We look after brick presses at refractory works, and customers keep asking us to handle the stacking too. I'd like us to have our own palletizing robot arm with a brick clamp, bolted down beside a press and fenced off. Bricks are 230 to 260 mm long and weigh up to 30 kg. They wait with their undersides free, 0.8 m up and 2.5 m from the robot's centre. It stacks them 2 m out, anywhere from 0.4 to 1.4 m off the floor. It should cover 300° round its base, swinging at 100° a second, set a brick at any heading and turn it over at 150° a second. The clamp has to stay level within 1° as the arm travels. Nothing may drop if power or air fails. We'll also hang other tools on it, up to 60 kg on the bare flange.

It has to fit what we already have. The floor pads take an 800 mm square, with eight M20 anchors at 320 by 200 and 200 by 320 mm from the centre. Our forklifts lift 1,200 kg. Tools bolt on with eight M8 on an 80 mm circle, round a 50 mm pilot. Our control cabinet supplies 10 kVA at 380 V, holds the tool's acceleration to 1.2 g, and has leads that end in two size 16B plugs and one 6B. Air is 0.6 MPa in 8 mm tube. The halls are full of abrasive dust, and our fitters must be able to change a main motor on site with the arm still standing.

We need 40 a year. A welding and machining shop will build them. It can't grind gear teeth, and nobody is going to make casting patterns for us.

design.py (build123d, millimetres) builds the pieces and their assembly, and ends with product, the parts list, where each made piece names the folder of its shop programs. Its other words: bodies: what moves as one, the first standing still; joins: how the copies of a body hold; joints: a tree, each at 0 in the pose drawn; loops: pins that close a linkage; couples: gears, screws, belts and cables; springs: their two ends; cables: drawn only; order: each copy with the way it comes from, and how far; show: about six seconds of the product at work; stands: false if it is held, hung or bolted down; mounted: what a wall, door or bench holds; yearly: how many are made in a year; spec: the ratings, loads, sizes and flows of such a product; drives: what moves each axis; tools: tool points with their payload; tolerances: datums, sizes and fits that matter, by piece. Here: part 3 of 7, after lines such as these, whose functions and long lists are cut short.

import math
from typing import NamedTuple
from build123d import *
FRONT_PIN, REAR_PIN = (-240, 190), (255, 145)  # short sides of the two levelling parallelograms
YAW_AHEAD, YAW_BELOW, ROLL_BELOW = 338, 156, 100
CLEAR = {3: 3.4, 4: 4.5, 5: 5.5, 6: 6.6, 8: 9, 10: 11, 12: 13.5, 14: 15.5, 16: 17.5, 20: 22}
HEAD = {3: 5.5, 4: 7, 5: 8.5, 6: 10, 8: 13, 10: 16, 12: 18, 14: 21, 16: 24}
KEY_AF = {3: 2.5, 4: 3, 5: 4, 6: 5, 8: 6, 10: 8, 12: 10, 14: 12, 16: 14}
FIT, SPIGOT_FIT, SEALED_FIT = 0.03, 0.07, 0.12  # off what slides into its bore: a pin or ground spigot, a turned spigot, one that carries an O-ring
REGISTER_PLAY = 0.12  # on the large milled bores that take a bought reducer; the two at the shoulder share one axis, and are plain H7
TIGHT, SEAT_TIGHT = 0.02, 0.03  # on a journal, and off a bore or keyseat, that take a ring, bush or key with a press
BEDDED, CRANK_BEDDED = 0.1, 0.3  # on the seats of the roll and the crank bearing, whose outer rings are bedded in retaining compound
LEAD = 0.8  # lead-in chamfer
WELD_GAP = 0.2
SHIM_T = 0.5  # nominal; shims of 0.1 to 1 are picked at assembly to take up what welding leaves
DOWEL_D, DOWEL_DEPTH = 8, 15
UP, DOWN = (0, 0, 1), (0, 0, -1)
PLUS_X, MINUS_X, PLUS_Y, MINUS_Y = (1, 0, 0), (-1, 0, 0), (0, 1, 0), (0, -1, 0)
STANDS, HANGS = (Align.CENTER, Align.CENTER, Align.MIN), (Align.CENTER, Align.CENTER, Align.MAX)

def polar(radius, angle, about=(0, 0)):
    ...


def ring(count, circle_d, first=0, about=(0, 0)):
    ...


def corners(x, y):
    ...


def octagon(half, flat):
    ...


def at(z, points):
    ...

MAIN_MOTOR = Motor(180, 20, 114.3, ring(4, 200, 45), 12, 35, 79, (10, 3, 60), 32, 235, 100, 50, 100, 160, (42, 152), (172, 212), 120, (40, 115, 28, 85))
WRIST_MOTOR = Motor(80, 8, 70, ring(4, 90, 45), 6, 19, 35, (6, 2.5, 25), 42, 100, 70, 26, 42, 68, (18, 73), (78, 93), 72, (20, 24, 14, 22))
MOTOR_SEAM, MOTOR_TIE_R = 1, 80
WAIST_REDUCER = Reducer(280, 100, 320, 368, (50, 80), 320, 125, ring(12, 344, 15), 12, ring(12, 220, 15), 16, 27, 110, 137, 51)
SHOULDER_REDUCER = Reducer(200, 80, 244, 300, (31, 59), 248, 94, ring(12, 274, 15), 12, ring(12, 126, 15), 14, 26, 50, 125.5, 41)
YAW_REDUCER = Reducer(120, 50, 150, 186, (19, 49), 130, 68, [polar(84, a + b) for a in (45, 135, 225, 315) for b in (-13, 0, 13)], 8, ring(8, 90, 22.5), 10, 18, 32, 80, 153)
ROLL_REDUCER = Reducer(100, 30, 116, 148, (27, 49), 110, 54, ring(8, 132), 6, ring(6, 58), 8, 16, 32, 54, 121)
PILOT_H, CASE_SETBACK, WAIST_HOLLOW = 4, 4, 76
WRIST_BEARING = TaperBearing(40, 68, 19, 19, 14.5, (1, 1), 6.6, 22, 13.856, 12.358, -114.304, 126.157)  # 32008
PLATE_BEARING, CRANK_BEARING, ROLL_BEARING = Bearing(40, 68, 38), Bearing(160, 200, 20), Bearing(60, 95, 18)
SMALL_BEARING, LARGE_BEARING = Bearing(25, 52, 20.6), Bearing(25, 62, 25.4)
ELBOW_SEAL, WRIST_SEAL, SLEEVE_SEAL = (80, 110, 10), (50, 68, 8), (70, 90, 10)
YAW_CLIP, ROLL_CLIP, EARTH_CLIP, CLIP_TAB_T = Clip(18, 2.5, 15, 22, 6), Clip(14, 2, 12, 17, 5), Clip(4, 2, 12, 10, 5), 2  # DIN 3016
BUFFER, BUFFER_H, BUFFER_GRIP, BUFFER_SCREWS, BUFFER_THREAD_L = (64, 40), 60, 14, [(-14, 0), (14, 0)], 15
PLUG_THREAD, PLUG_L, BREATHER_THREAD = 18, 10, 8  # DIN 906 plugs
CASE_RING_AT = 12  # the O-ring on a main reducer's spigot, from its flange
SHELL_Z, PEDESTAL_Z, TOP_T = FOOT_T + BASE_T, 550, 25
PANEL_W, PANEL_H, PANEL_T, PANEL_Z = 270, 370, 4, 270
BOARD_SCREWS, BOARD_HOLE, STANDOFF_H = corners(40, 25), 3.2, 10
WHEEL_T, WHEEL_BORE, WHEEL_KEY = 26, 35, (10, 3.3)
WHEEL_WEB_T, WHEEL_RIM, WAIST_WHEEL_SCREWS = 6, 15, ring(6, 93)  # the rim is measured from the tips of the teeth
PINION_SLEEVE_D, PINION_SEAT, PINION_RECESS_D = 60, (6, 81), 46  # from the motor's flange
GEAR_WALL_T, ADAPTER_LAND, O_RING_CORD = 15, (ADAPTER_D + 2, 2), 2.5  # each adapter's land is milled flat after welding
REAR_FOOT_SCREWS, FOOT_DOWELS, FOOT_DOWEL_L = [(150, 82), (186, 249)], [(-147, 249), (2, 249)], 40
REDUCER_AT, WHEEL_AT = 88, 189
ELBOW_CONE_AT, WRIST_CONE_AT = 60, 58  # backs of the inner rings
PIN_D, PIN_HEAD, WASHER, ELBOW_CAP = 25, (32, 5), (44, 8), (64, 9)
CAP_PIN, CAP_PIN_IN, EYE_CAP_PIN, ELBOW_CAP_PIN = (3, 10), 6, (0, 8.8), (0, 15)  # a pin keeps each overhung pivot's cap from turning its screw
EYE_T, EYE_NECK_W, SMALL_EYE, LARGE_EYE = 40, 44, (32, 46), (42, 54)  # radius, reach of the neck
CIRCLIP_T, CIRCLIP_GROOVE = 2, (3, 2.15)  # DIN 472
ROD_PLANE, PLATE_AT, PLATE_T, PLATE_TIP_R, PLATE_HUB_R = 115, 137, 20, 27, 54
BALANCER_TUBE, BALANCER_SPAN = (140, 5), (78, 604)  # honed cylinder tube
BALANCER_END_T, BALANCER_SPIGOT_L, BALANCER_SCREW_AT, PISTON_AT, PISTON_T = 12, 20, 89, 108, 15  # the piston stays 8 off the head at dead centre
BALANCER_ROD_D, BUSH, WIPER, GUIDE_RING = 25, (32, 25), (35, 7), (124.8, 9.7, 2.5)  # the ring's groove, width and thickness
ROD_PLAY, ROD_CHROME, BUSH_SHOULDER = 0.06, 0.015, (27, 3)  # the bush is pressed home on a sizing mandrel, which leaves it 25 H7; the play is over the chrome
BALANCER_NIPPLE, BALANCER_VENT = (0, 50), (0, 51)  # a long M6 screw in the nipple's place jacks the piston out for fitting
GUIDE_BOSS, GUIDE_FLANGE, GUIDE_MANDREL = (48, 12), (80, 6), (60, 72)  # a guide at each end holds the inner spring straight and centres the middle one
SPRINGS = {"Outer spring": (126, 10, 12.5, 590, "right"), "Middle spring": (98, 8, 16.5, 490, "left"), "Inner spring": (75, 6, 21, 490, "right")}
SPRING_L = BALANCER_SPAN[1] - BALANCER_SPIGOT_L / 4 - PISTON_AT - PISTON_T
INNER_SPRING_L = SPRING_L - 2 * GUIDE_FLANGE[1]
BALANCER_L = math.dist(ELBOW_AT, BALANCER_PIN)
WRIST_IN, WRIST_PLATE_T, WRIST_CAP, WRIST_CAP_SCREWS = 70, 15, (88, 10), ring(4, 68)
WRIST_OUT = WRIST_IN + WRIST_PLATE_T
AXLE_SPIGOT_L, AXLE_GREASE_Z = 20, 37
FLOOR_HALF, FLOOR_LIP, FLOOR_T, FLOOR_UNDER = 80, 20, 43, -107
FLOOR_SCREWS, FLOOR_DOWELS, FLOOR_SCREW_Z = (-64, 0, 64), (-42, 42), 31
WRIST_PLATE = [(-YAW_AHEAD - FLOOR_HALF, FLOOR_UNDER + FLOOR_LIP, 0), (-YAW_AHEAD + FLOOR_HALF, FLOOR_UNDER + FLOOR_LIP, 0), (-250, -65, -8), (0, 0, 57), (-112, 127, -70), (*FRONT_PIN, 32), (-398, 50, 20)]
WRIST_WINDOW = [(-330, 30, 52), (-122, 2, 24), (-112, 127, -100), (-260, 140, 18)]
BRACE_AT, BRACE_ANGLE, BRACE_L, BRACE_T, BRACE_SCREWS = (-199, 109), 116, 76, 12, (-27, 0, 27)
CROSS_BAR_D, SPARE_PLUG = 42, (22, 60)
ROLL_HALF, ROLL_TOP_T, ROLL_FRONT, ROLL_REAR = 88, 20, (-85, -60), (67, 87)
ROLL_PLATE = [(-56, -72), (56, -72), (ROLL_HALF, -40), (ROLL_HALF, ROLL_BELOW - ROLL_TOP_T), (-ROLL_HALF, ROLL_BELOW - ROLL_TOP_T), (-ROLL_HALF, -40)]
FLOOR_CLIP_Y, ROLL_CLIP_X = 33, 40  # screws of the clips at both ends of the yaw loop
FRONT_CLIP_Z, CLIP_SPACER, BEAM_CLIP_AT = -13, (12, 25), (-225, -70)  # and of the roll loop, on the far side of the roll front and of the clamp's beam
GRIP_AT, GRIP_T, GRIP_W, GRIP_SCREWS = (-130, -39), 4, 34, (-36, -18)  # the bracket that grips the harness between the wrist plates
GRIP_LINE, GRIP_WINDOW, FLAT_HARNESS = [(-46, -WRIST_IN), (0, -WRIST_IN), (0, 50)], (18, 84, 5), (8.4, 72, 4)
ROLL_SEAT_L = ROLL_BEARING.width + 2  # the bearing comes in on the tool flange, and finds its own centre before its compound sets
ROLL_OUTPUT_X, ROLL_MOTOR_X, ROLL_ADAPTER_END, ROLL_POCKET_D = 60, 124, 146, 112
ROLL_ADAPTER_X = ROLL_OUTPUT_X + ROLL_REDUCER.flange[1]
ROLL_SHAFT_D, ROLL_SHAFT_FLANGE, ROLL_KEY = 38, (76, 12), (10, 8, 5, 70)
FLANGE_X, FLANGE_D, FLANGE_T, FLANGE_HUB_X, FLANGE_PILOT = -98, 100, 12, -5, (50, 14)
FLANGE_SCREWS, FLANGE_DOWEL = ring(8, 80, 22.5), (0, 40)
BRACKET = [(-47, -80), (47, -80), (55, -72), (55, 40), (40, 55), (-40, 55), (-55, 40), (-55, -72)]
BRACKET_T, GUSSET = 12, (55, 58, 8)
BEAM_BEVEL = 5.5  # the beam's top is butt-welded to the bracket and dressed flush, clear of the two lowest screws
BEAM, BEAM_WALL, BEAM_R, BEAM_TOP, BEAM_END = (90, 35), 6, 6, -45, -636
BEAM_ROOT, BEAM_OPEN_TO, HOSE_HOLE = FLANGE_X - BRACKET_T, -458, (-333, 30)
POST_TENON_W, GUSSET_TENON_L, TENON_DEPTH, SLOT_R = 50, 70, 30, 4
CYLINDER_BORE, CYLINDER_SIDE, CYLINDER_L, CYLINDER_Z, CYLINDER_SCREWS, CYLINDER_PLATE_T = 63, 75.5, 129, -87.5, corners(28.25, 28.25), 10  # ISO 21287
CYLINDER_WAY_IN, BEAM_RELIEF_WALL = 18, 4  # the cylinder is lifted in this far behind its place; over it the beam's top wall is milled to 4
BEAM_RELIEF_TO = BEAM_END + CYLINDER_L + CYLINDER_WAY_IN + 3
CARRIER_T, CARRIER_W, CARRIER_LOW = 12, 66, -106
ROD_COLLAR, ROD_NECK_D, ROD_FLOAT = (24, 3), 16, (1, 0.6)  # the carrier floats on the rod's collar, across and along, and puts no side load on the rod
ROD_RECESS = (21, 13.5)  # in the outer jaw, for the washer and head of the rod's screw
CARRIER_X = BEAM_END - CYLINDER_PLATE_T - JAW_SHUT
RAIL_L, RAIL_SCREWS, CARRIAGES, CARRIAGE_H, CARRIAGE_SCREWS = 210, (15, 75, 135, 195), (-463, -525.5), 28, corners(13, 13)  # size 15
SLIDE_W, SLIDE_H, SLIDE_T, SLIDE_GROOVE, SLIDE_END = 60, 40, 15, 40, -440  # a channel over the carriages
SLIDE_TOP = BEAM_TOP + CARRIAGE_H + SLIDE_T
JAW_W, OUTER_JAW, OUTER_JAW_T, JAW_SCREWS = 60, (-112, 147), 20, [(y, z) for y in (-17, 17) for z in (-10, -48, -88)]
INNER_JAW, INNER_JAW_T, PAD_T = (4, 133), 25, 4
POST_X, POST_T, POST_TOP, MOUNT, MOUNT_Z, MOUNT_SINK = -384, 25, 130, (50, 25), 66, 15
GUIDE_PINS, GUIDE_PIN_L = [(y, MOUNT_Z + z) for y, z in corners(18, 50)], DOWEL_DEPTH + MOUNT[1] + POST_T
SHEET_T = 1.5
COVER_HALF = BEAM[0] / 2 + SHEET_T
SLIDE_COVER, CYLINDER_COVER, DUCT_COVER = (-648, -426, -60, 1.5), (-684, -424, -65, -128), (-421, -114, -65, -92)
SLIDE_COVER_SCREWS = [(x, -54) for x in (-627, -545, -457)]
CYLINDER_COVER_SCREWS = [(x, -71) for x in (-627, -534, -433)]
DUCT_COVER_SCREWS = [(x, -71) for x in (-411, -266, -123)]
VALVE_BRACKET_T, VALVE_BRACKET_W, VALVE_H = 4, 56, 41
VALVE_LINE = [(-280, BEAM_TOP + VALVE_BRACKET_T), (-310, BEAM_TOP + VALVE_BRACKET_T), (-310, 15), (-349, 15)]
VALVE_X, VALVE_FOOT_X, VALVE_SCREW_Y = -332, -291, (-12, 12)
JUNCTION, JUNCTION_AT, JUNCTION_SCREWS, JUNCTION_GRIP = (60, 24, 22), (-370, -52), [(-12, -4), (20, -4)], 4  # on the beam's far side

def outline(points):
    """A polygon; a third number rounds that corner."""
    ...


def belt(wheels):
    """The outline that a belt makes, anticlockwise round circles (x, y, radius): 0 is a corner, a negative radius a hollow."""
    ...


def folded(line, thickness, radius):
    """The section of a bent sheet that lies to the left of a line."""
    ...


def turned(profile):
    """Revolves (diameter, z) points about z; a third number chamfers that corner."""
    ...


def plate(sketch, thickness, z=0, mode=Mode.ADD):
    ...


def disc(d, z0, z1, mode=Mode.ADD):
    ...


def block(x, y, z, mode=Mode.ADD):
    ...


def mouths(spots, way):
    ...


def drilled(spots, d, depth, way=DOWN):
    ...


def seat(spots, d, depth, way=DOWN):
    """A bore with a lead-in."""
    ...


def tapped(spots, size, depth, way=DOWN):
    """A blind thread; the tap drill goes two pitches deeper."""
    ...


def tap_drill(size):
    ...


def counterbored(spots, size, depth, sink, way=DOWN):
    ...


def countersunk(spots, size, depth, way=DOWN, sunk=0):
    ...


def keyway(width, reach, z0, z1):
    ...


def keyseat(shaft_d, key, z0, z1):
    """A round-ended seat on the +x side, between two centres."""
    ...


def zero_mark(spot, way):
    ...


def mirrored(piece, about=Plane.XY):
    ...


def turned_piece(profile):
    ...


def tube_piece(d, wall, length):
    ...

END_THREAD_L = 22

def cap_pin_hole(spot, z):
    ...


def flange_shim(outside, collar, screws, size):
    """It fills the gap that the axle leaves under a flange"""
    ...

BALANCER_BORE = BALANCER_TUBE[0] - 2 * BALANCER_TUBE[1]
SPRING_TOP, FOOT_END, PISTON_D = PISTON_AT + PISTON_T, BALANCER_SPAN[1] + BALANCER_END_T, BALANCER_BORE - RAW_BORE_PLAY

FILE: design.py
SPRING_SEAT, BUSH_AT, GUIDE_RING_AT = SPRING_TOP + SPRING_L, FOOT_END - WIPER[1] - BUSH[1], PISTON_AT + (PISTON_T - GUIDE_RING[1]) / 2
FOOT_BOSS_AT, FOOT_SPIGOT_D, BUSH_SEAT_D = BUSH_AT - BUSH_SHOULDER[1], BALANCER_BORE - SEALED_FIT, BUSH[0] - SEAT_TIGHT
BALANCER_FOOT_PROFILE = [(BUSH_SHOULDER[0], FOOT_BOSS_AT), (GUIDE_BOSS[0], FOOT_BOSS_AT, 2), (GUIDE_BOSS[0], SPRING_SEAT), (FOOT_SPIGOT_D, SPRING_SEAT, 1), (FOOT_SPIGOT_D, BALANCER_SPAN[1]), (BALANCER_TUBE[0], BALANCER_SPAN[1]),
                         (BALANCER_TUBE[0], FOOT_END, 2), (WIPER[0], FOOT_END, LEAD), (WIPER[0], FOOT_END - WIPER[1]), (BUSH_SEAT_D, FOOT_END - WIPER[1], 0.5), (BUSH_SEAT_D, BUSH_AT), (BUSH_SHOULDER[0], BUSH_AT)]
PISTON_PROFILE = [(20.2, PISTON_AT), (PISTON_D, PISTON_AT, 1), (PISTON_D, GUIDE_RING_AT - 0.1), (GUIDE_RING[0], GUIDE_RING_AT - 0.1), (GUIDE_RING[0], GUIDE_RING_AT + GUIDE_RING[1] + 0.1), (PISTON_D, GUIDE_RING_AT + GUIDE_RING[1] + 0.1),
                  (PISTON_D, SPRING_TOP, 1), (GUIDE_BOSS[0], SPRING_TOP), (GUIDE_BOSS[0], SPRING_TOP + GUIDE_BOSS[1], 2), (20.2, SPRING_TOP + GUIDE_BOSS[1])]
SPRING_GUIDE_PROFILE = [(GUIDE_BOSS[0] - 0.08, 0, LEAD), (GUIDE_FLANGE[0], 0), (*GUIDE_FLANGE, 1), (GUIDE_MANDREL[0], GUIDE_FLANGE[1]), (*GUIDE_MANDREL, 3), (GUIDE_BOSS[0] - 0.08, GUIDE_MANDREL[1])]
ROD_TIP, ROD_SHOULDER, ROD_GROUND_D = PISTON_AT - 27, PISTON_PROFILE[-1][1], BALANCER_ROD_D - ROD_PLAY - 2 * ROD_CHROME
BALANCER_ROD_PROFILE = [(0, ROD_TIP), (20, ROD_TIP, 1.8), (20, ROD_SHOULDER), (ROD_GROUND_D, ROD_SHOULDER, 0.5), (ROD_GROUND_D, BALANCER_L - LARGE_EYE[1]), (0, BALANCER_L - LARGE_EYE[1])]


def make_balancer_foot():
    with BuildPart() as foot:
        turned(BALANCER_FOOT_PROFILE)
        drilled(at(FOOT_END, [BALANCER_VENT]), 3.5, FOOT_END - SPRING_SEAT)
    return foot.part


def make_spring_guide():
    return turned_piece(SPRING_GUIDE_PROFILE)


def make_piston():
    return turned_piece(PISTON_PROFILE)


def make_balancer_rod():
    return turned_piece(BALANCER_ROD_PROFILE)


def make_outer_spring():
    return tube_piece(*SPRINGS["Outer spring"][:2], SPRING_L)


def make_middle_spring():
    return tube_piece(*SPRINGS["Middle spring"][:2], SPRING_L)


def make_inner_spring():
    return tube_piece(*SPRINGS["Inner spring"][:2], INNER_SPRING_L)


# ================================================================ wrist
PLATE_FLOOR_SCREWS = [(x - YAW_AHEAD, FLOOR_UNDER + FLOOR_SCREW_Z) for x in FLOOR_SCREWS]
PLATE_FLOOR_DOWELS = [(x - YAW_AHEAD, FLOOR_UNDER + FLOOR_SCREW_Z) for x in FLOOR_DOWELS]
PLATE_BRACE_SCREWS = [polar(along, BRACE_ANGLE, BRACE_AT) for along in BRACE_SCREWS]


def make_near_wrist_plate():
    with BuildPart() as side:
        plate(belt(WRIST_PLATE), WRIST_PLATE_T)
        plate(belt(WRIST_WINDOW), WRIST_PLATE_T, mode=Mode.SUBTRACT)
        seat([(0, 0, WRIST_PLATE_T)], WRIST_SEAL[0], WRIST_PLATE_T)
        drilled(at(WRIST_PLATE_T, WRIST_CAP_SCREWS), 6, WRIST_PLATE_T)
        drilled([(*FRONT_PIN, WRIST_PLATE_T)], PIN_D, WRIST_PLATE_T)
        counterbored(at(WRIST_PLATE_T, PLATE_FLOOR_SCREWS), 8, WRIST_PLATE_T, 9)
        drilled(at(WRIST_PLATE_T, PLATE_FLOOR_DOWELS), 6, WRIST_PLATE_T)
        counterbored(at(WRIST_PLATE_T, PLATE_BRACE_SCREWS), 6, WRIST_PLATE_T, 7)
    return side.part


def make_far_wrist_plate():
    with BuildPart() as side:
        add(mirrored(make_near_wrist_plate()))
        drilled([(GRIP_AT[0] + x, GRIP_AT[1], 0) for x in GRIP_SCREWS], 6, WRIST_PLATE_T)
    return side.part


def make_grip_bracket():
    with BuildPart() as bracket:
        plate(folded(GRIP_LINE, GRIP_T, GRIP_T), GRIP_W, -GRIP_W / 2)
        with BuildSketch(Plane.ZY):
            RectangleRounded(*GRIP_WINDOW)
        extrude(amount=GRIP_T, mode=Mode.SUBTRACT)
        drilled([(x, -WRIST_IN, 0) for x in GRIP_SCREWS], CLEAR[6], GRIP_T, PLUS_Y)
    return bracket.part


def make_wrist_floor():
    with BuildPart() as floor:
        Box(2 * FLOOR_HALF, 2 * WRIST_OUT, FLOOR_LIP, align=STANDS)
        Box(2 * FLOOR_HALF, 2 * WRIST_IN, FLOOR_T, align=STANDS)
        seat([(0, 0, 0)], YAW_REDUCER.rear_d + REGISTER_PLAY, FLOOR_LIP, UP)
        seat([(0, 0, FLOOR_T)], WRIST_MOTOR.spigot_d, FLOOR_T)
        tapped(at(0, YAW_REDUCER.case_screws), YAW_REDUCER.case_screw, 12, UP)
        tapped(at(FLOOR_T, WRIST_MOTOR.screws), WRIST_MOTOR.screw, 11)
        tapped([(FLOOR_HALF, FLOOR_CLIP_Y, FLOOR_SCREW_Z)], 6, 12, MINUS_X)
        zero_mark((0, WRIST_OUT, 6), MINUS_Y)
        for side in (-1, 1):
            tapped([(x, side * WRIST_IN, FLOOR_SCREW_Z) for x in FLOOR_SCREWS], 8, 16, (0, -side, 0))
            drilled([(x, side * WRIST_IN, FLOOR_SCREW_Z) for x in FLOOR_DOWELS], 6, 11, (0, -side, 0))
    return floor.part


def make_wrist_brace():
    with BuildPart() as brace:
        with BuildSketch():
            Rectangle(BRACE_L, 2 * WRIST_IN)
            with Locations((-BRACE_L / 2 - 14, 0), (BRACE_L / 2 + 14, 0)):
                SlotOverall(100, 56, rotation=90, mode=Mode.SUBTRACT)
        extrude(amount=BRACE_T)
        drilled(at(BRACE_T, [(0, y) for y in (-22, 0, 22)]), CLEAR[6], BRACE_T)  # for cable ties
        for side in (-1, 1):
            tapped([(x, side * WRIST_IN, BRACE_T / 2) for x in BRACE_SCREWS], 6, 14, (0, -side, 0))
    return brace.part


CROSS_BAR_PROFILE = [(0, -WRIST_OUT + 0.5), (PIN_D - FIT, -WRIST_OUT + 0.5, LEAD), (PIN_D - FIT, -WRIST_IN), (CROSS_BAR_D, -WRIST_IN, 1), (CROSS_BAR_D, WRIST_IN, 1), (PIN_D - FIT, WRIST_IN),
                     (PIN_D - FIT, ROD_PLANE + SMALL_BEARING.width / 2 - 0.5, LEAD), (0, ROD_PLANE + SMALL_BEARING.width / 2 - 0.5)]


def make_cross_bar():
    with BuildPart() as bar:
        turned(CROSS_BAR_PROFILE)
        tapped([(0, 0, CROSS_BAR_PROFILE[-1][1])], 10, END_THREAD_L)
        cap_pin_hole(EYE_CAP_PIN, CROSS_BAR_PROFILE[-1][1])
        tapped([(0, 0, CROSS_BAR_PROFILE[0][1])], 10, END_THREAD_L, UP)
    return bar.part


# One screw draws the far stub onto the axle, so that the bearings' thrust stays off the side plates; the shim between the two sets the preload
WRIST_CUP_AT, WRIST_STUB_FACE, AXLE_END = WRIST_CONE_AT - WRIST_BEARING.width, WRIST_OUT + WRIST_CAP[1], SHIM_T - WRIST_CONE_AT
WRIST_CAP_PROFILE = [(WRIST_SEAL[0] - SPIGOT_FIT, WRIST_CONE_AT, 1.5), (WRIST_SEAL[0] - SPIGOT_FIT, WRIST_OUT + SHIM_T), (WRIST_CAP[0], WRIST_OUT + SHIM_T), (WRIST_CAP[0], WRIST_STUB_FACE, 1)]
WRIST_AXLE_PROFILE = [(0, AXLE_END - AXLE_SPIGOT_L), (PIN_D - FIT, AXLE_END - AXLE_SPIGOT_L, LEAD), (PIN_D - FIT, AXLE_END), (WRIST_BEARING.bore - FIT, AXLE_END, 1), (WRIST_BEARING.bore - FIT, WRIST_CONE_AT),
                      *WRIST_CAP_PROFILE, (0, WRIST_STUB_FACE)]
WRIST_STUB_PROFILE = [(PIN_D, WRIST_CONE_AT, 0.5), *WRIST_CAP_PROFILE, (22.4, WRIST_STUB_FACE), (CLEAR[10], WRIST_STUB_FACE - 5.7), (CLEAR[10], WRIST_CONE_AT + AXLE_SPIGOT_L + 1), (PIN_D, WRIST_CONE_AT + AXLE_SPIGOT_L + 1)]


def make_wrist_axle():
    with BuildPart() as axle:
        turned(WRIST_AXLE_PROFILE)
        counterbored(at(WRIST_STUB_FACE, WRIST_CAP_SCREWS), 6, WRIST_CAP[1], 6)
        tapped([(0, 0, WRIST_AXLE_PROFILE[0][1])], 10, END_THREAD_L, UP)
        for d, depth in ((6, 9), (tap_drill(6), WRIST_STUB_FACE - AXLE_GREASE_Z + 2)):  # grease way, to the room between the bearings
            drilled([(0, 0, WRIST_STUB_FACE)], d, depth)
        drilled([(WRIST_BEARING.bore / 2, 0, AXLE_GREASE_Z)], 3.5, WRIST_BEARING.bore / 2, MINUS_X)
    return axle.part


def make_wrist_stub():
    with BuildPart() as stub:
        turned(WRIST_STUB_PROFILE)
        counterbored(at(WRIST_STUB_FACE, WRIST_CAP_SCREWS), 6, WRIST_CAP[1], 6)
    return stub.part


def make_wrist_shim():
    return flange_shim(WRIST_CAP[0], WRIST_SEAL[0], WRIST_CAP_SCREWS, 6)


def make_roll_top():
    with BuildPart() as top:
        block((ROLL_FRONT[0], ROLL_REAR[1]), (-ROLL_HALF, ROLL_HALF), (0, ROLL_TOP_T))
        seat([(0, 0, ROLL_TOP_T)], YAW_REDUCER.pilot_d, ROLL_TOP_T)
        drilled(at(ROLL_TOP_T, YAW_REDUCER.output_screws), CLEAR[YAW_REDUCER.output_screw], ROLL_TOP_T)
        tapped([(ROLL_CLIP_X, ROLL_HALF, ROLL_TOP_T / 2)], 6, 12, MINUS_Y)
        zero_mark((0, ROLL_HALF, ROLL_TOP_T - 6), MINUS_Y)
    return top.part


ROLL_FRONT_T, ROLL_REAR_T = ROLL_FRONT[1] - ROLL_FRONT[0], ROLL_REAR[1] - ROLL_REAR[0]


def make_roll_front():
    with BuildPart() as front:
        plate(outline(ROLL_PLATE), ROLL_FRONT_T)
        seat([(0, 0, 0)], ROLL_BEARING.outer + BEDDED, ROLL_SEAT_L, UP)
        drilled([(0, 0, 0)], ROLL_BEARING.outer - 9, ROLL_FRONT_T, UP)
        tapped([(ROLL_HALF, FRONT_CLIP_Z, ROLL_FRONT_T / 2)], ROLL_CLIP.screw, 12, MINUS_X)
        zero_mark((FLANGE_D / 2 + 8, 0, 0), UP)
    return front.part


def make_roll_rear():
    with BuildPart() as rear:
        plate(outline(ROLL_PLATE), ROLL_REAR_T)
        seat([(0, 0, ROLL_REAR_T)], ROLL_REDUCER.front_d + REGISTER_PLAY, ROLL_REAR_T)
        drilled(at(ROLL_REAR_T, ROLL_REDUCER.case_screws), ROLL_REDUCER.case_screw, ROLL_REAR_T)
    return rear.part


ROLL_RECESS_X = ROLL_OUTPUT_X + ROLL_REDUCER.length + 0.5

ROLL_ADAPTER_PROFILE = [(ROLL_REDUCER.rear_d, ROLL_ADAPTER_X, LEAD), (ROLL_REDUCER.flange_d, ROLL_ADAPTER_X), (ROLL_REDUCER.flange_d, ROLL_ADAPTER_END, 1), (ROLL_POCKET_D, ROLL_ADAPTER_END), (ROLL_POCKET_D, ROLL_MOTOR_X),
                        (WRIST_MOTOR.spigot_d, ROLL_MOTOR_X, LEAD), (WRIST_MOTOR.spigot_d, ROLL_RECESS_X), (ROLL_REDUCER.rear_d, ROLL_RECESS_X)]


def make_roll_adapter():
    with BuildPart() as adapter:
        turned(ROLL_ADAPTER_PROFILE)
        counterbored(at(ROLL_ADAPTER_END, ROLL_REDUCER.case_screws), 6, ROLL_ADAPTER_END - ROLL_ADAPTER_X, 7)
        drilled(at(ROLL_MOTOR_X, WRIST_MOTOR.screws), WRIST_MOTOR.screw, ROLL_MOTOR_X - ROLL_RECESS_X)
    return adapter.part


FLANGE_FLOOR, ROLL_FLANGE_AT = FLANGE_X + FLANGE_PILOT[1], ROLL_OUTPUT_X - ROLL_SHAFT_FLANGE[1]
ROLL_SHAFT_END = FLANGE_FLOOR + 1.5
ROLL_SHAFT_PROFILE = [(0, ROLL_SHAFT_END), (ROLL_SHAFT_D - SPIGOT_FIT, ROLL_SHAFT_END, LEAD), (ROLL_SHAFT_D - SPIGOT_FIT, FLANGE_HUB_X), (ROLL_SHAFT_D + 4, FLANGE_HUB_X, 0.5), (ROLL_SHAFT_D + 4, ROLL_FLANGE_AT), (ROLL_SHAFT_FLANGE[0], ROLL_FLANGE_AT, 1),
                      (ROLL_SHAFT_FLANGE[0], ROLL_OUTPUT_X), (ROLL_REDUCER.pilot_d, ROLL_OUTPUT_X, LEAD), (ROLL_REDUCER.pilot_d, ROLL_OUTPUT_X - PILOT_H - 1), (0, ROLL_OUTPUT_X - PILOT_H - 1)]
ROLL_KEYSEAT = (FLANGE_FLOOR + 4 + ROLL_KEY[0] / 2, FLANGE_FLOOR + 4 + ROLL_KEY[3] - ROLL_KEY[0] / 2)


def make_roll_shaft():
    with BuildPart() as shaft:
        turned(ROLL_SHAFT_PROFILE)
        drilled(at(ROLL_OUTPUT_X, ROLL_REDUCER.output_screws), CLEAR[ROLL_REDUCER.output_screw], ROLL_SHAFT_FLANGE[1])
        keyseat(ROLL_SHAFT_D, ROLL_KEY, *ROLL_KEYSEAT)
        tapped([(0, 0, ROLL_SHAFT_END)], 10, END_THREAD_L, UP)
    return shaft.part


TOOL_FLANGE_PROFILE = [(FLANGE_PILOT[0], FLANGE_X, LEAD), (FLANGE_D, FLANGE_X, 1), (FLANGE_D, FLANGE_X + FLANGE_T), (ROLL_BEARING.bore + 8, FLANGE_X + FLANGE_T), (ROLL_BEARING.bore + 8, ROLL_FRONT[0]), (ROLL_BEARING.bore + TIGHT, ROLL_FRONT[0]),
                       (ROLL_BEARING.bore + TIGHT, ROLL_FRONT[0] + ROLL_SEAT_L), (ROLL_BEARING.bore - 4, ROLL_FRONT[1]), (ROLL_BEARING.bore - 4, FLANGE_HUB_X, 1),
                       (ROLL_SHAFT_D, FLANGE_HUB_X, 0.5), (ROLL_SHAFT_D, FLANGE_FLOOR), (FLANGE_PILOT[0], FLANGE_FLOOR)]


def make_tool_flange():
    with BuildPart() as flange:
        turned(TOOL_FLANGE_PROFILE)
        keyway(ROLL_KEY[0], ROLL_SHAFT_D / 2 + WHEEL_KEY[1], FLANGE_FLOOR, FLANGE_HUB_X)
        drilled(at(FLANGE_X, FLANGE_SCREWS), 8, FLANGE_T, UP)
        drilled(at(FLANGE_X, [FLANGE_DOWEL]), 6, FLANGE_T, UP)
        zero_mark((FLANGE_D / 2, 0, FLANGE_X + FLANGE_T / 2), MINUS_X)
    return flange.part


# ================================================================ clamp
BRACKET_SPIGOT_H = 3


def make_clamp_bracket():
    with BuildPart() as bracket:
        plate(outline([(*p, 8) for p in BRACKET]), BRACKET_T)
        disc(FLANGE_PILOT[0] - SPIGOT_FIT, BRACKET_T, BRACKET_T + BRACKET_SPIGOT_H)
        drilled(at(BRACKET_T, FLANGE_SCREWS), CLEAR[8], BRACKET_T)
        drilled(at(BRACKET_T, [FLANGE_DOWEL]), 6, 7)
    return bracket.part


def make_gusset():
    with BuildPart() as gusset:
        plate(outline([(0, 0), (0, GUSSET[1]), (-5, GUSSET[1]), (-GUSSET[0], 5), (-GUSSET[0], 0)]), GUSSET[2])
        block((-GUSSET_TENON_L, 0), (-TENON_DEPTH, 0), (0, GUSSET[2]))
    return gusset.part


BEAM_MIDDLE, BEAM_UNDER = BEAM_TOP - BEAM[1] / 2, BEAM_TOP - BEAM[1]
COVER_SCREW_SPOTS = SLIDE_COVER_SCREWS + CYLINDER_COVER_SCREWS + DUCT_COVER_SCREWS
POST_MIDDLE, POST_SLOT, GUSSET_SLOT = POST_X + POST_T / 2, (POST_T + WELD_GAP, POST_TENON_W + 2 * SLOT_R), (GUSSET_TENON_L + SLOT_R, GUSSET[2] + WELD_GAP)


def make_clamp_beam():
    with BuildPart() as beam:
        with BuildSketch(Plane.YZ.offset(BEAM_END)):
            with Locations((0, BEAM_MIDDLE)):
                RectangleRounded(*BEAM, BEAM_R)
                Rectangle(BEAM[0] - 2 * BEAM_WALL, BEAM[1] - 2 * BEAM_WALL, mode=Mode.SUBTRACT)
        extrude(amount=BEAM_ROOT - BEAM_END)
        for end, depth in ((BEAM_OPEN_TO, BEAM_R), (BEAM_RELIEF_TO, BEAM[1] - BEAM_RELIEF_WALL)):  # room for the cylinder
            with BuildSketch(Plane.XY.offset(BEAM_UNDER)):
                with Locations((BEAM_END, 0)):
                    RectangleRounded(2 * (end - BEAM_END), BEAM[0] - 2 * BEAM_WALL, 6)
            extrude(amount=depth, mode=Mode.SUBTRACT)
        with BuildSketch(Plane.XY.offset(BEAM_UNDER)):
            with Locations((POST_MIDDLE, 0)):
                RectangleRounded(*POST_SLOT, SLOT_R)
            with Locations((BEAM_ROOT, 0)):
                RectangleRounded(2 * GUSSET_SLOT[0], GUSSET_SLOT[1], SLOT_R)
        extrude(amount=BEAM[1], mode=Mode.SUBTRACT)
        with BuildSketch(Plane.XZ):
            Polygon((BEAM_ROOT, BEAM_TOP), (BEAM_ROOT - BEAM_BEVEL, BEAM_TOP), (BEAM_ROOT, BEAM_TOP - BEAM_BEVEL), align=None)
        extrude(amount=BEAM[0] / 2, both=True, mode=Mode.SUBTRACT)
        drilled([(BEAM_END + x, 0, BEAM_TOP) for x in RAIL_SCREWS] + [(VALVE_FOOT_X, y, BEAM_TOP) for y in VALVE_SCREW_Y], 4, BEAM_WALL)
        drilled([(HOSE_HOLE[0], 0, BEAM_TOP)], HOSE_HOLE[1], BEAM[1])
        drilled([(JUNCTION_AT[0] - x, BEAM[0] / 2, JUNCTION_AT[1] + z) for x, z in JUNCTION_SCREWS], 4, BEAM_WALL, MINUS_Y)
        drilled([(BEAM_CLIP_AT[0], BEAM[0] / 2, BEAM_CLIP_AT[1])], ROLL_CLIP.screw, BEAM_WALL, MINUS_Y)
        for side in (-1, 1):
            drilled([(x, side * BEAM[0] / 2, z) for x, z in COVER_SCREW_SPOTS], 4, BEAM_WALL, (0, -side, 0))
    return beam.part


CYLINDER_SPOTS = [(y, CYLINDER_Z + z) for y, z in CYLINDER_SCREWS]


def make_cylinder_plate():
    half, low = BEAM[0] / 2 - 1.5, CYLINDER_Z - 38
    with BuildPart() as mount:
        plate(outline([(y, z, 3) for y, z in ((-half, low), (half, low), (half, BEAM_TOP), (-half, BEAM_TOP))]), CYLINDER_PLATE_T)
        drilled([(0, CYLINDER_Z, 0)], ROD_COLLAR[0] + 2, CYLINDER_PLATE_T, UP)
        countersunk(at(0, CYLINDER_SPOTS), 8, CYLINDER_PLATE_T, UP)
    return mount.part


def make_jaw_carrier():
    with BuildPart() as carrier:
        block((-CARRIER_W / 2, CARRIER_W / 2), (CARRIER_LOW, SLIDE_TOP), (0, CARRIER_T))
        drilled(at(0, JAW_SCREWS), 6, CARRIER_T, UP)
        drilled([(0, CYLINDER_Z, 0)], ROD_NECK_D + ROD_FLOAT[0], CARRIER_T, UP)
    return carrier.part


COLLAR_NECK_L = CARRIER_T + ROD_FLOAT[1]
ROD_COLLAR_PROFILE = [(CLEAR[10], 0), (ROD_NECK_D, 0), (ROD_NECK_D, COLLAR_NECK_L), (ROD_COLLAR[0], COLLAR_NECK_L), (ROD_COLLAR[0], COLLAR_NECK_L + ROD_COLLAR[1], 0.5), (CLEAR[10], COLLAR_NECK_L + ROD_COLLAR[1])]


def make_rod_collar():
    return turned_piece(ROD_COLLAR_PROFILE)


SLIDE_SCREWS = [(centre + x, y) for centre in CARRIAGES for x, y in CARRIAGE_SCREWS]


def make_slide_bar():
    with BuildPart() as bar:
        block((CARRIER_X, SLIDE_END), (-SLIDE_W / 2, SLIDE_W / 2), (SLIDE_T - SLIDE_H, SLIDE_T))
        block((CARRIER_X, SLIDE_END), (-SLIDE_GROOVE / 2, SLIDE_GROOVE / 2), (SLIDE_T - SLIDE_H, 0), Mode.SUBTRACT)
        counterbored(at(SLIDE_T, SLIDE_SCREWS), 4, SLIDE_T, 7)
    return bar.part


def make_outer_jaw():
    with BuildPart() as jaw:
        block((-JAW_W / 2, JAW_W / 2), OUTER_JAW, (0, OUTER_JAW_T))
        counterbored(at(0, JAW_SCREWS), 6, OUTER_JAW_T, 9, UP)
        drilled([(0, CYLINDER_Z, OUTER_JAW_T)], *ROD_RECESS)
    return jaw.part


def make_inner_jaw():
    with BuildPart() as jaw:
        block((-JAW_W / 2, JAW_W / 2), INNER_JAW, (0, INNER_JAW_T))
        tapped([(0, MOUNT_Z, INNER_JAW_T)], 10, 16)
        drilled(at(INNER_JAW_T, GUIDE_PINS), DOWEL_D, DOWEL_DEPTH)
    return jaw.part


def make_jaw_post():
    with BuildPart() as post:
        block((-JAW_W / 2, JAW_W / 2), (BEAM_TOP, POST_TOP), (0, POST_T))
        block((-POST_TENON_W / 2, POST_TENON_W / 2), (BEAM_TOP - TENON_DEPTH, BEAM_TOP), (0, POST_T))
        counterbored([(0, MOUNT_Z, POST_T)], 10, POST_T, MOUNT_SINK)
        drilled(at(POST_T, GUIDE_PINS), DOWEL_D + 0.2, POST_T)
    return post.part


def make_jaw_pad():
    with BuildPart() as pad:
        with BuildSketch():
            RectangleRounded(JAW_W, INNER_JAW[1] - INNER_JAW[0], 1)
        extrude(amount=PAD_T)
    return pad.part


def cover_line(cover):
    rim, back = cover[2:]
    side = COVER_HALF if back > rim else -COVER_HALF
    return [(side, rim), (side, back), (-side, back), (-side, rim)]


def channel_cover(cover, screws):
    with BuildPart() as channel:
        plate(folded(cover_line(cover), SHEET_T, SHEET_T), cover[1] - cover[0], cover[0])
        drilled([(COVER_HALF, z, x) for x, z in screws], CLEAR[4], 2 * COVER_HALF, MINUS_X)
    return channel.part


def make_slide_cover():
    return channel_cover(SLIDE_COVER, SLIDE_COVER_SCREWS)


def make_cylinder_cover():
    return channel_cover(CYLINDER_COVER, CYLINDER_COVER_SCREWS)


def make_duct_cover():
    with BuildPart() as duct:
        add(channel_cover(DUCT_COVER, DUCT_COVER_SCREWS))
        drilled([(COVER_HALF, BEAM_CLIP_AT[1], BEAM_CLIP_AT[0])], CLEAR[ROLL_CLIP.screw], SHEET_T, MINUS_X)
    return duct.part


def make_valve_bracket():
    with BuildPart() as bracket:
        plate(folded(VALVE_LINE, VALVE_BRACKET_T, VALVE_BRACKET_T), VALVE_BRACKET_W, -VALVE_BRACKET_W / 2)
        drilled([(VALVE_FOOT_X, BEAM_TOP, y) for y in VALVE_SCREW_Y], CLEAR[4], VALVE_BRACKET_T, PLUS_Y)
        drilled([(VALVE_X, VALVE_LINE[-1][1], y) for y in VALVE_SCREW_Y], 4, VALVE_BRACKET_T, MINUS_Y)
    return bracket.part


# ================================================================ bought parts
def hex_socket(size, top, depth):
    with BuildSketch(mode=Mode.PRIVATE) as socket:
        RegularPolygon(size / 2, 6, major_radius=False)
    plate(socket.sketch, depth, top - depth, Mode.SUBTRACT)


def cap_screw(size, length):
    with BuildPart() as screw:
        turned([(0, -length), (size, -length, 0.6), (size, 0), (HEAD[size], 0), (HEAD[size], size, size / 10), (0, size)])
        hex_socket(KEY_AF[size], size, 0.55 * size)
    return screw.part


def flat_screw(size, length):
    with BuildPart() as screw:
        turned([(0, -length), (size, -length, size / 10), (size, -0.62 * size), (2.24 * size, 0), (0, 0)])
        hex_socket({6: 4, 8: 5, 10: 6}[size], 0, 0.4 * size)
    return screw.part


def button_screw(size, length):
    with BuildPart() as screw:
        turned([(0, -length), (size, -length, 0.6), (size, 0), (1.9 * size, 0), (1.9 * size, 0.08 * size), (1.72 * size, 0.22 * size), (0.76 * size, 0.55 * size), (0, 0.55 * size)])
        hex_socket({4: 2.5, 5: 3}[size], 0.55 * size, 0.3 * size)
    return screw.part


def hexagon(across, z0, z1):
    with BuildSketch(mode=Mode.PRIVATE) as section:
        RegularPolygon(across / 2, 6, major_radius=False)
    plate(section.sketch, z1 - z0, z0)


def make_anchor_bolt():
    """Eight are set on site and go on into the concrete; two are drawn, and only down to the floor"""
    with BuildPart() as bolt:
        turned([(0, -SHELL_Z), (20, -SHELL_Z, 0.6), (20, 0), (0, 0)])
        hexagon(30, 0, 12.5)
    return bolt.part


def make_piston_nut():
    with BuildPart() as nut:
        hexagon(30, 0, 18)
        turned([(0, 18), (28, 18), (24, 24), (0, 24)])
        disc(20, 0, 24, Mode.SUBTRACT)
    return nut.part


def dowel(d, length):
    return turned_piece([(0, 0), (d, 0, d / 10), (d, length, d / 10), (0, length)])


def make_foot_dowel():
    with BuildPart() as shank:
        add(dowel(DOWEL_D, FOOT_DOWEL_L))
        drilled([(0, 0, FOOT_DOWEL_L)], 5, 8)
    return shank.part


def make_standoff():
    with BuildPart() as standoff:
        hexagon(5.5, 0, STANDOFF_H)
        disc(3, -PANEL_T, 0)
        disc(3, STANDOFF_H - 7, STANDOFF_H, Mode.SUBTRACT)
    return standoff.part


def parallel_key(key):
    """DIN 6885 A; it lies on x = 0 and runs along z."""
    with BuildPart() as bar:
        with BuildSketch(Plane.YZ):
            SlotOverall(key[3], key[0], rotation=90)
        extrude(amount=key[1])
    return bar.part


def o_ring(groove_d):
    """Drawn round, as it is before it is squeezed by a fifth to a quarter"""
    with BuildPart() as cord:
        Torus(groove_d / 2 + O_RING_CORD / 2, O_RING_CORD / 2)
    return cord.part


def lip_seal(shaft, outside, width):
    room = outside - shaft
    section = [(0.93, 0), (1, 0.1), (1, 0.9), (0.93, 1), (0.74, 1), (0.74, 0.28), (0.36, 0.28), (0.36, 0.9), (0.2, 0.9), (0, 0.72), (0.2, 0.35), (0.2, 0)]
    return turned_piece([(shaft + room * r, width * z) for r, z in section])


def make_guide_ring():
    with BuildPart() as band:
        add(tube_piece(GUIDE_RING[0] + 2 * GUIDE_RING[2], GUIDE_RING[2], GUIDE_RING[1]))
        block((0, GUIDE_RING[0]), (-2, 2), (0, GUIDE_RING[1]), Mode.SUBTRACT)
    return band.part


def circlip(bore):
    outer = (bore + CIRCLIP_GROOVE[0]) / 2
    with BuildPart() as clip:
        with BuildSketch():
            Circle(outer)
            with Locations((0, -0.9)):
                Circle(outer - 3.8, mode=Mode.SUBTRACT)
            with Locations((-6.5, 4.4 - outer), (6.5, 4.4 - outer)):
                Circle(3.2)
                Circle(1.25, mode=Mode.SUBTRACT)
            Rectangle(7.6, 2 * outer, align=(Align.CENTER, Align.MAX), mode=Mode.SUBTRACT)
        extrude(amount=CIRCLIP_T)
    return clip.part


def outer_ring(bearing):
    bore, outer, width = bearing
    land, race = (bore + share * (outer - bore) for share in (0.72, 0.82))
    return turned_piece([(land, 0), (outer, 0, 0.8), (outer, width, 0.8), (land, width), (land, 0.75 * width), (race, 0.6 * width), (race, 0.4 * width), (land, 0.25 * width)])


def inner_ring(bearing):
    """With its balls or rollers and its seals as one ring"""
    bore, outer, width = bearing
    rim, seal, balls = (bore + share * (outer - bore) - 0.06 for share in (0.28, 0.72, 0.82))
    half = [(bore, 0, 0.6), (rim, 0), (rim, 0.8), (seal, 0.8), (seal, 0.25 * width), (balls, 0.4 * width)]
    return turned_piece(half + [(d, width - z, *corner) for d, z, *corner in reversed(half)])


def taper_cup(bearing):
    slope = math.tan(math.radians(bearing.raceway_angle))
    with BuildPart() as cup:
        Cylinder(bearing.outer / 2, bearing.cup, align=STANDS)
        fillet(cup.edges().filter_by(GeomType.CIRCLE).sort_by(Axis.Z)[0], bearing.corners[1])
        Cone(0.04 - bearing.apex * slope, 0.04 + (bearing.cup - bearing.apex) * slope, bearing.cup, align=STANDS, mode=Mode.SUBTRACT)
    return cup.part


def taper_cone(bearing):
    """The inner ring with its rollers and cage."""
    bore, outer, width, cone, _, radii, roller_d, rollers, raceway_angle, lean, apex, roller_at = bearing
    half = math.radians(raceway_angle - lean)
    slope, length = math.tan(math.radians(lean) - half), 0.68 * cone
    low, high = width - 0.87 * cone, width - 0.19 * cone
    r_low, r_high = (low - apex) * slope + 0.05, (high - apex) * slope + 0.05
    cage, flare = (bore + outer) / 4 + 0.2 * roller_d, 0.41 * cone * math.tan(math.radians(lean))
    with BuildPart() as inner:
        with Locations((0, 0, (low + high) / 2)):
            Cone(cage - flare, cage + flare, 0.82 * cone)
            Cone(cage - flare - 0.12 * roller_d, cage + flare - 0.12 * roller_d, 0.82 * cone, mode=Mode.SUBTRACT)
        with Locations(*[Rot(0, 0, 360 * k / rollers) * Pos(0, 0, apex) * Rot(0, lean, 0) * Pos(0, 0, roller_at) for k in range(rollers)]):
            Cone((roller_at - length / 2) * math.tan(half), (roller_at + length / 2) * math.tan(half), length)
        with BuildSketch(Plane.XZ):
            Polygon((bore / 2, width - cone), (r_low + 0.12 * roller_d, width - cone), (r_low + 0.12 * roller_d, low), (r_low, low), (r_high, high),
                    (r_high + 0.35 * roller_d, high), (r_high + 0.35 * roller_d, width), (bore / 2, width), align=None)
        revolve(axis=Axis.Z)
        fillet(inner.edges().filter_by(GeomType.CIRCLE).group_by(Axis.Z)[-1].sort_by(SortBy.RADIUS)[0], radii[0])
    return inner.part


def motor_section(motor):
    """The frame, with its corners cut back for the screws."""
    half, notch = motor.frame / 2 - 2, motor.screws[0][0] - HEAD[motor.screw] / 2 - 1
    with BuildSketch(mode=Mode.PRIVATE) as frame:
        Rectangle(2 * half, 2 * half)
        with Locations(*corners(notch + half / 2, notch + half / 2)):
            RectangleRounded(half, half, HEAD[motor.screw] / 2, mode=Mode.SUBTRACT)
    return frame.sketch


def plug_thread(d, length):
    return round(0.7 * d), length / 4


def socket_stub(spot, plug):
    d, length = plug_thread(*plug)
    with Locations(*mouths([spot], PLUS_X)):
        Cylinder(d / 2, length, align=STANDS)


def motor_shield(motor):
    with BuildPart() as shield:
        plate(outline(octagon(motor.frame / 2, 0.43 * motor.frame)), motor.flange_t)
        plate(motor_section(motor), motor.shield_l)
        disc(motor.spigot_d - FIT, -3, 0)
        disc(motor.shaft_d + 5.2, -3, motor.shield_l, Mode.SUBTRACT)
        disc(motor.stator_d, motor.flange_t + 4, motor.shield_l, Mode.SUBTRACT)
        drilled(at(motor.flange_t, motor.screws), CLEAR[motor.screw], motor.flange_t)
    return shield.part


def motor_housing(motor):
    half, groove = motor.frame / 2 - 2, motor.frame / 45
    with BuildPart() as housing:
        plate(motor_section(motor), motor.body_l - motor.shield_l, motor.shield_l)
        with Locations((0, 0, motor.shield_l + 2 * groove)):  # cooling ribs
            with PolarLocations(half, 4):
                with Locations(*[(0, k * motor.frame / 9) for k in (-2, 2)]):
                    Box(2 * groove, 2 * groove, motor.brake[0] - motor.shield_l, align=STANDS, mode=Mode.SUBTRACT)
        with Locations((-half, 0, motor.socket_z)):
            Box(4 * groove, 1.3 * motor.plug[0], 1.3 * motor.plug[0])
        socket_stub(power_socket(motor), motor.plug[:2])
        if motor is MAIN_MOTOR:
            with BuildSketch(mode=Mode.PRIVATE) as seam:
                add(motor_section(motor))
                offset(amount=-MOTOR_SEAM, mode=Mode.SUBTRACT)
            plate(seam.sketch, MOTOR_SEAM, motor.brake[0] + 3 * groove, Mode.SUBTRACT)
            with Locations((0, 0, motor.body_l)):  # the brake's housing has ribs of its own, and four tie screws
                with PolarLocations(half, 4):
                    with Locations(*[(0, k * motor.frame / 9) for k in (-2, -1, 1, 2)]):
                        Box(2 * groove, 2 * groove, motor.body_l - motor.brake[0] - 5 * groove, align=HANGS, mode=Mode.SUBTRACT)
                with PolarLocations(MOTOR_TIE_R, 4, 45):
                    Cylinder(HEAD[6] / 2, 6, align=STANDS)
            with BuildSketch(Plane.XY.offset(motor.body_l + 6)):
                with PolarLocations(MOTOR_TIE_R, 4, 45):
                    RegularPolygon(KEY_AF[6] / 2, 6, major_radius=False)
            extrude(amount=-3, mode=Mode.SUBTRACT)
        disc(motor.stator_d, motor.shield_l, motor.brake[1], Mode.SUBTRACT)
        disc(motor.shaft_d + 5.2, motor.brake[1], motor.body_l, Mode.SUBTRACT)
    return housing.part


def motor_stator(motor):
    gap_d, winding = motor.rotor_d + 1.2, motor.frame / 20
    return turned_piece([(gap_d, motor.stack[0]), (gap_d + 4, motor.stack[0]), (gap_d + 4, motor.stack[0] - winding), (motor.stator_d - 8, motor.stack[0] - winding), (motor.stator_d - 8, motor.stack[0]), (motor.stator_d, motor.stack[0]),
                         (motor.stator_d, motor.stack[1]), (motor.stator_d - 8, motor.stack[1]), (motor.stator_d - 8, motor.stack[1] + winding), (gap_d + 4, motor.stack[1] + winding), (gap_d + 4, motor.stack[1]), (gap_d, motor.stack[1])])


def motor_rotor(motor):
    width, height, length = motor.key
    with BuildPart() as rotor:
        turned([(0, -motor.shaft_l), (motor.shaft_d - 0.01, -motor.shaft_l, 1), (motor.shaft_d - 0.01, -PINION_SEAT[0]), (motor.shaft_d + 5, -PINION_SEAT[0]), (motor.shaft_d + 5, motor.stack[0]), (motor.rotor_d, motor.stack[0]),
                (motor.rotor_d, motor.stack[1]), (motor.shaft_d + 5, motor.stack[1]), (motor.shaft_d + 5, motor.body_l), (10, motor.body_l), (10, motor.body_l + 12), (0, motor.body_l + 12)])
        block((0, motor.shaft_d / 2 + height), (-width / 2 + 0.01, width / 2 - 0.01), (2 - motor.shaft_l, 2 - motor.shaft_l + length))
        if motor is MAIN_MOTOR:
            disc(10, -motor.shaft_l, 22 - motor.shaft_l, Mode.SUBTRACT)
    return rotor.part


def motor_brake(motor):
    return turned_piece([(motor.shaft_d + 5.4, motor.brake[0]), (0.85 * motor.stator_d, motor.brake[0], 1), (0.85 * motor.stator_d, motor.brake[1]), (motor.shaft_d + 5.4, motor.brake[1])])


def motor_encoder(motor):
    return turned_piece([(10.2, motor.body_l + 1), (motor.shaft_d + 8, motor.body_l + 1), (motor.shaft_d + 8, motor.body_l), (0.65 * motor.cap_d, motor.body_l), (0.65 * motor.cap_d, motor.body_l + 0.65 * motor.cap_l, 1), (10.2, motor.body_l + 0.65 * motor.cap_l)])


def motor_cap(motor):
    end = motor.body_l + motor.cap_l
    with BuildPart() as cap:
        turned([(0, motor.body_l), (motor.cap_d, motor.body_l), (motor.cap_d, end, motor.cap_l / 8), (0, end)])
        block((-motor.cap_d / 2 - 2, 0), (-0.6 * motor.plug[2], 0.6 * motor.plug[2]), (motor.body_l, motor.body_l + 1.3 * motor.plug[2]))
        socket_stub(encoder_socket(motor), motor.plug[2:])
        disc(motor.cap_d - 6, motor.body_l, end - 4, Mode.SUBTRACT)
    return cap.part


def power_socket(motor):
    return 2 - motor.frame / 2 - 2 * motor.frame / 45, 0, motor.socket_z


def encoder_socket(motor):
    return -motor.cap_d / 2 - 2, 0, motor.body_l + 0.65 * motor.plug[2]


def round_plug(d, length):
    """A keyed plug with its coupling ring and cable clamp."""
    bore, depth = plug_thread(d, length)
    steps = [(0.85, 0), (0.85, 0.08), (1, 0.08), (1, 0.3), (0.85, 0.3), (0.85, 0.55), (0.95, 0.55), (0.95, 0.7), (0.7, 0.7), (0.55, 1), (0, 1)]
    return turned_piece([(0, depth), (bore, depth), (bore, 0), *((d * across, length * along) for across, along in steps)])


def disc_room(reducer):
    return reducer.thread_l + 6, reducer.length - 16


def carrier_posts(reducer):
    return ring(6, (reducer.output_d + reducer.input_d) / 2 + 10)


def case_ring(reducer):
    """The groove of the O-ring on a main reducer's spigot: its diameter and its middle."""
    return (reducer.rear_d - 4, reducer.flange[1] + CASE_RING_AT) if reducer is WAIST_REDUCER else (reducer.front_d - 4, reducer.flange[0] - CASE_RING_AT)


def reducer_case(reducer):
    with BuildPart() as case:
        turned([(reducer.output_d + 0.4, CASE_SETBACK), (reducer.front_d - FIT, CASE_SETBACK, 1), (reducer.front_d - FIT, reducer.flange[0]), (reducer.flange_d, reducer.flange[0], 1), (reducer.flange_d, reducer.flange[1], 1),
                (reducer.rear_d - FIT, reducer.flange[1]), (reducer.rear_d - FIT, reducer.length, 1), (reducer.input_d + 0.4, reducer.length), (reducer.input_d + 0.4, reducer.length - 3), (reducer.output_d + 0.4, reducer.length - 3)])
        drilled(at(reducer.flange[1], reducer.case_screws), CLEAR[reducer.case_screw], reducer.flange[1] - reducer.flange[0])
        if reducer in (WAIST_REDUCER, SHOULDER_REDUCER):
            groove_d, middle = case_ring(reducer)
            with BuildSketch(Plane.XY.offset(middle)):
                Circle(groove_d / 2 + O_RING_CORD)
                Circle(groove_d / 2, mode=Mode.SUBTRACT)
            extrude(amount=1.7, both=True, mode=Mode.SUBTRACT)
    return case.part


def reducer_output(reducer, hollow=0):
    with BuildPart() as output:
        turned([(hollow, -PILOT_H), (reducer.pilot_d - FIT, -PILOT_H, LEAD), (reducer.pilot_d - FIT, 0), (reducer.output_d, 0, 1), (reducer.output_d, reducer.length - 4), (reducer.input_d + 0.2, reducer.length - 4), (reducer.input_d + 0.2, 18), (hollow, 18)])
        disc(reducer.output_d + 1, *disc_room(reducer), Mode.SUBTRACT)
        with Locations(*at(disc_room(reducer)[0], carrier_posts(reducer))):
            Cylinder(reducer.output_d / 16, disc_room(reducer)[1] - disc_room(reducer)[0], align=STANDS)
        drilled(at(0, reducer.output_screws), reducer.output_screw, reducer.thread_l, UP)
    return output.part


def reducer_discs(reducer):
    """One of the two cycloidal discs, drawn on centre and without the ring's pins"""
    lobes, radius = min(reducer.ratio, 41 if reducer.output_d > 150 else 27), reducer.output_d / 2 - 2.5
    with BuildPart() as cycloid:
        with BuildSketch():
            with BuildLine():
                for k in range(2 * lobes):
                    ThreePointArc(polar(radius, 180 * k / lobes), polar(radius + 1.5 * (-1) ** k, 180 * (k + 0.5) / lobes), polar(radius, 180 * (k + 1) / lobes))
            make_face()
            Circle(reducer.input_d / 2 + 0.2, mode=Mode.SUBTRACT)
            with Locations(*carrier_posts(reducer)):
                Circle(reducer.output_d / 16 + 1.5, mode=Mode.SUBTRACT)
        extrude(amount=(disc_room(reducer)[1] - disc_room(reducer)[0]) / 2 - 1)
    return cycloid.part


def make_waist_input():
    with BuildPart() as shaft:
        turned([(WAIST_HOLLOW, 18.5), (WAIST_REDUCER.input_d - FIT, 18.5), (WAIST_REDUCER.input_d - FIT, WAIST_REDUCER.input_end, LEAD), (WAIST_HOLLOW, WAIST_REDUCER.input_end)])
        drilled(at(WAIST_REDUCER.input_end, WAIST_WHEEL_SCREWS), 6, 14)
    return shaft.part


def make_shoulder_input():
    shoulder, end = WHEEL_AT - REDUCER_AT, SHOULDER_REDUCER.input_end
    with BuildPart() as shaft:
        turned([(0, 18.5), (SHOULDER_REDUCER.input_d, 18.5), (SHOULDER_REDUCER.input_d, shoulder), (WHEEL_BORE - 0.01, shoulder), (WHEEL_BORE - 0.01, end, 1), (0, end)])
        block((0, WHEEL_BORE / 2 + 3), (0.01 - WHEEL_KEY[0] / 2, WHEEL_KEY[0] / 2 - 0.01), (shoulder + 1, end - 1))
        drilled([(0, 0, end)], 10, 22)
    return shaft.part


def wrist_input(reducer, motor_at):
    with BuildPart() as shaft:
        disc(reducer.input_d, 18.5, reducer.input_end)
        disc(WRIST_MOTOR.shaft_d, motor_at - WRIST_MOTOR.shaft_l, reducer.input_end, Mode.SUBTRACT)
        keyway(WRIST_MOTOR.key[0], WRIST_MOTOR.shaft_d / 2 + 2.8, motor_at - WRIST_MOTOR.shaft_l, reducer.input_end)
    return shaft.part


def make_buffer():
    with BuildPart() as buffer:
        Box(*BUFFER, BUFFER_H, align=STANDS)
        fillet(buffer.edges().filter_by(Axis.Z), 3)
        counterbored(at(BUFFER_H, BUFFER_SCREWS), 6, BUFFER_H, BUFFER_H - BUFFER_GRIP)
    return buffer.part


def make_jaw_mount():  # lets the inner jaw give a little
    with BuildPart() as mount:
        turned([(0, -12), (10, -12, 1), (10, 0), (MOUNT[0], 0), (MOUNT[0], MOUNT[1]), (0, MOUNT[1])])
        drilled([(0, 0, MOUNT[1])], 10, 11)
    return mount.part


def grease_nipple(size):
    with BuildPart() as nipple:
        turned([(0, -5.5), (size, -5.5, 0.6), (size, 0), (6, 0), (6, 3), (4.9, 4.4), (4.9, 5.8), (6.5, 6.8), (6.5, 7.9), (3.2, 10.5), (0, 10.5)])
        with BuildSketch():
            RegularPolygon((size + 1) / 2, 6, major_radius=False, rotation=30)
        extrude(amount=3)
        disc(2, 10, 10.5, Mode.SUBTRACT)
        with Locations((0, 0, 9.6)):
            Sphere(0.9)
        disc(2.5, -5.5, 3, Mode.SUBTRACT)
    return nipple.part


def make_grease_plug():
    with BuildPart() as plug:
        turned([(0, -PLUG_L), (PLUG_THREAD, -PLUG_L, 1), (PLUG_THREAD, 0, 0.5), (0, 0)])
        hex_socket(8, 0, 5)
    return plug.part


def make_breather():
    with BuildPart() as breather:
        turned([(4, -7), (BREATHER_THREAD, -7, 0.6), (BREATHER_THREAD, 0), (11, 0), (11, 8, 2), (0, 8), (0, 6), (4, 6)])
        hexagon(12, 0, 4)
        disc(4, 0, 4, Mode.SUBTRACT)
    return breather.part
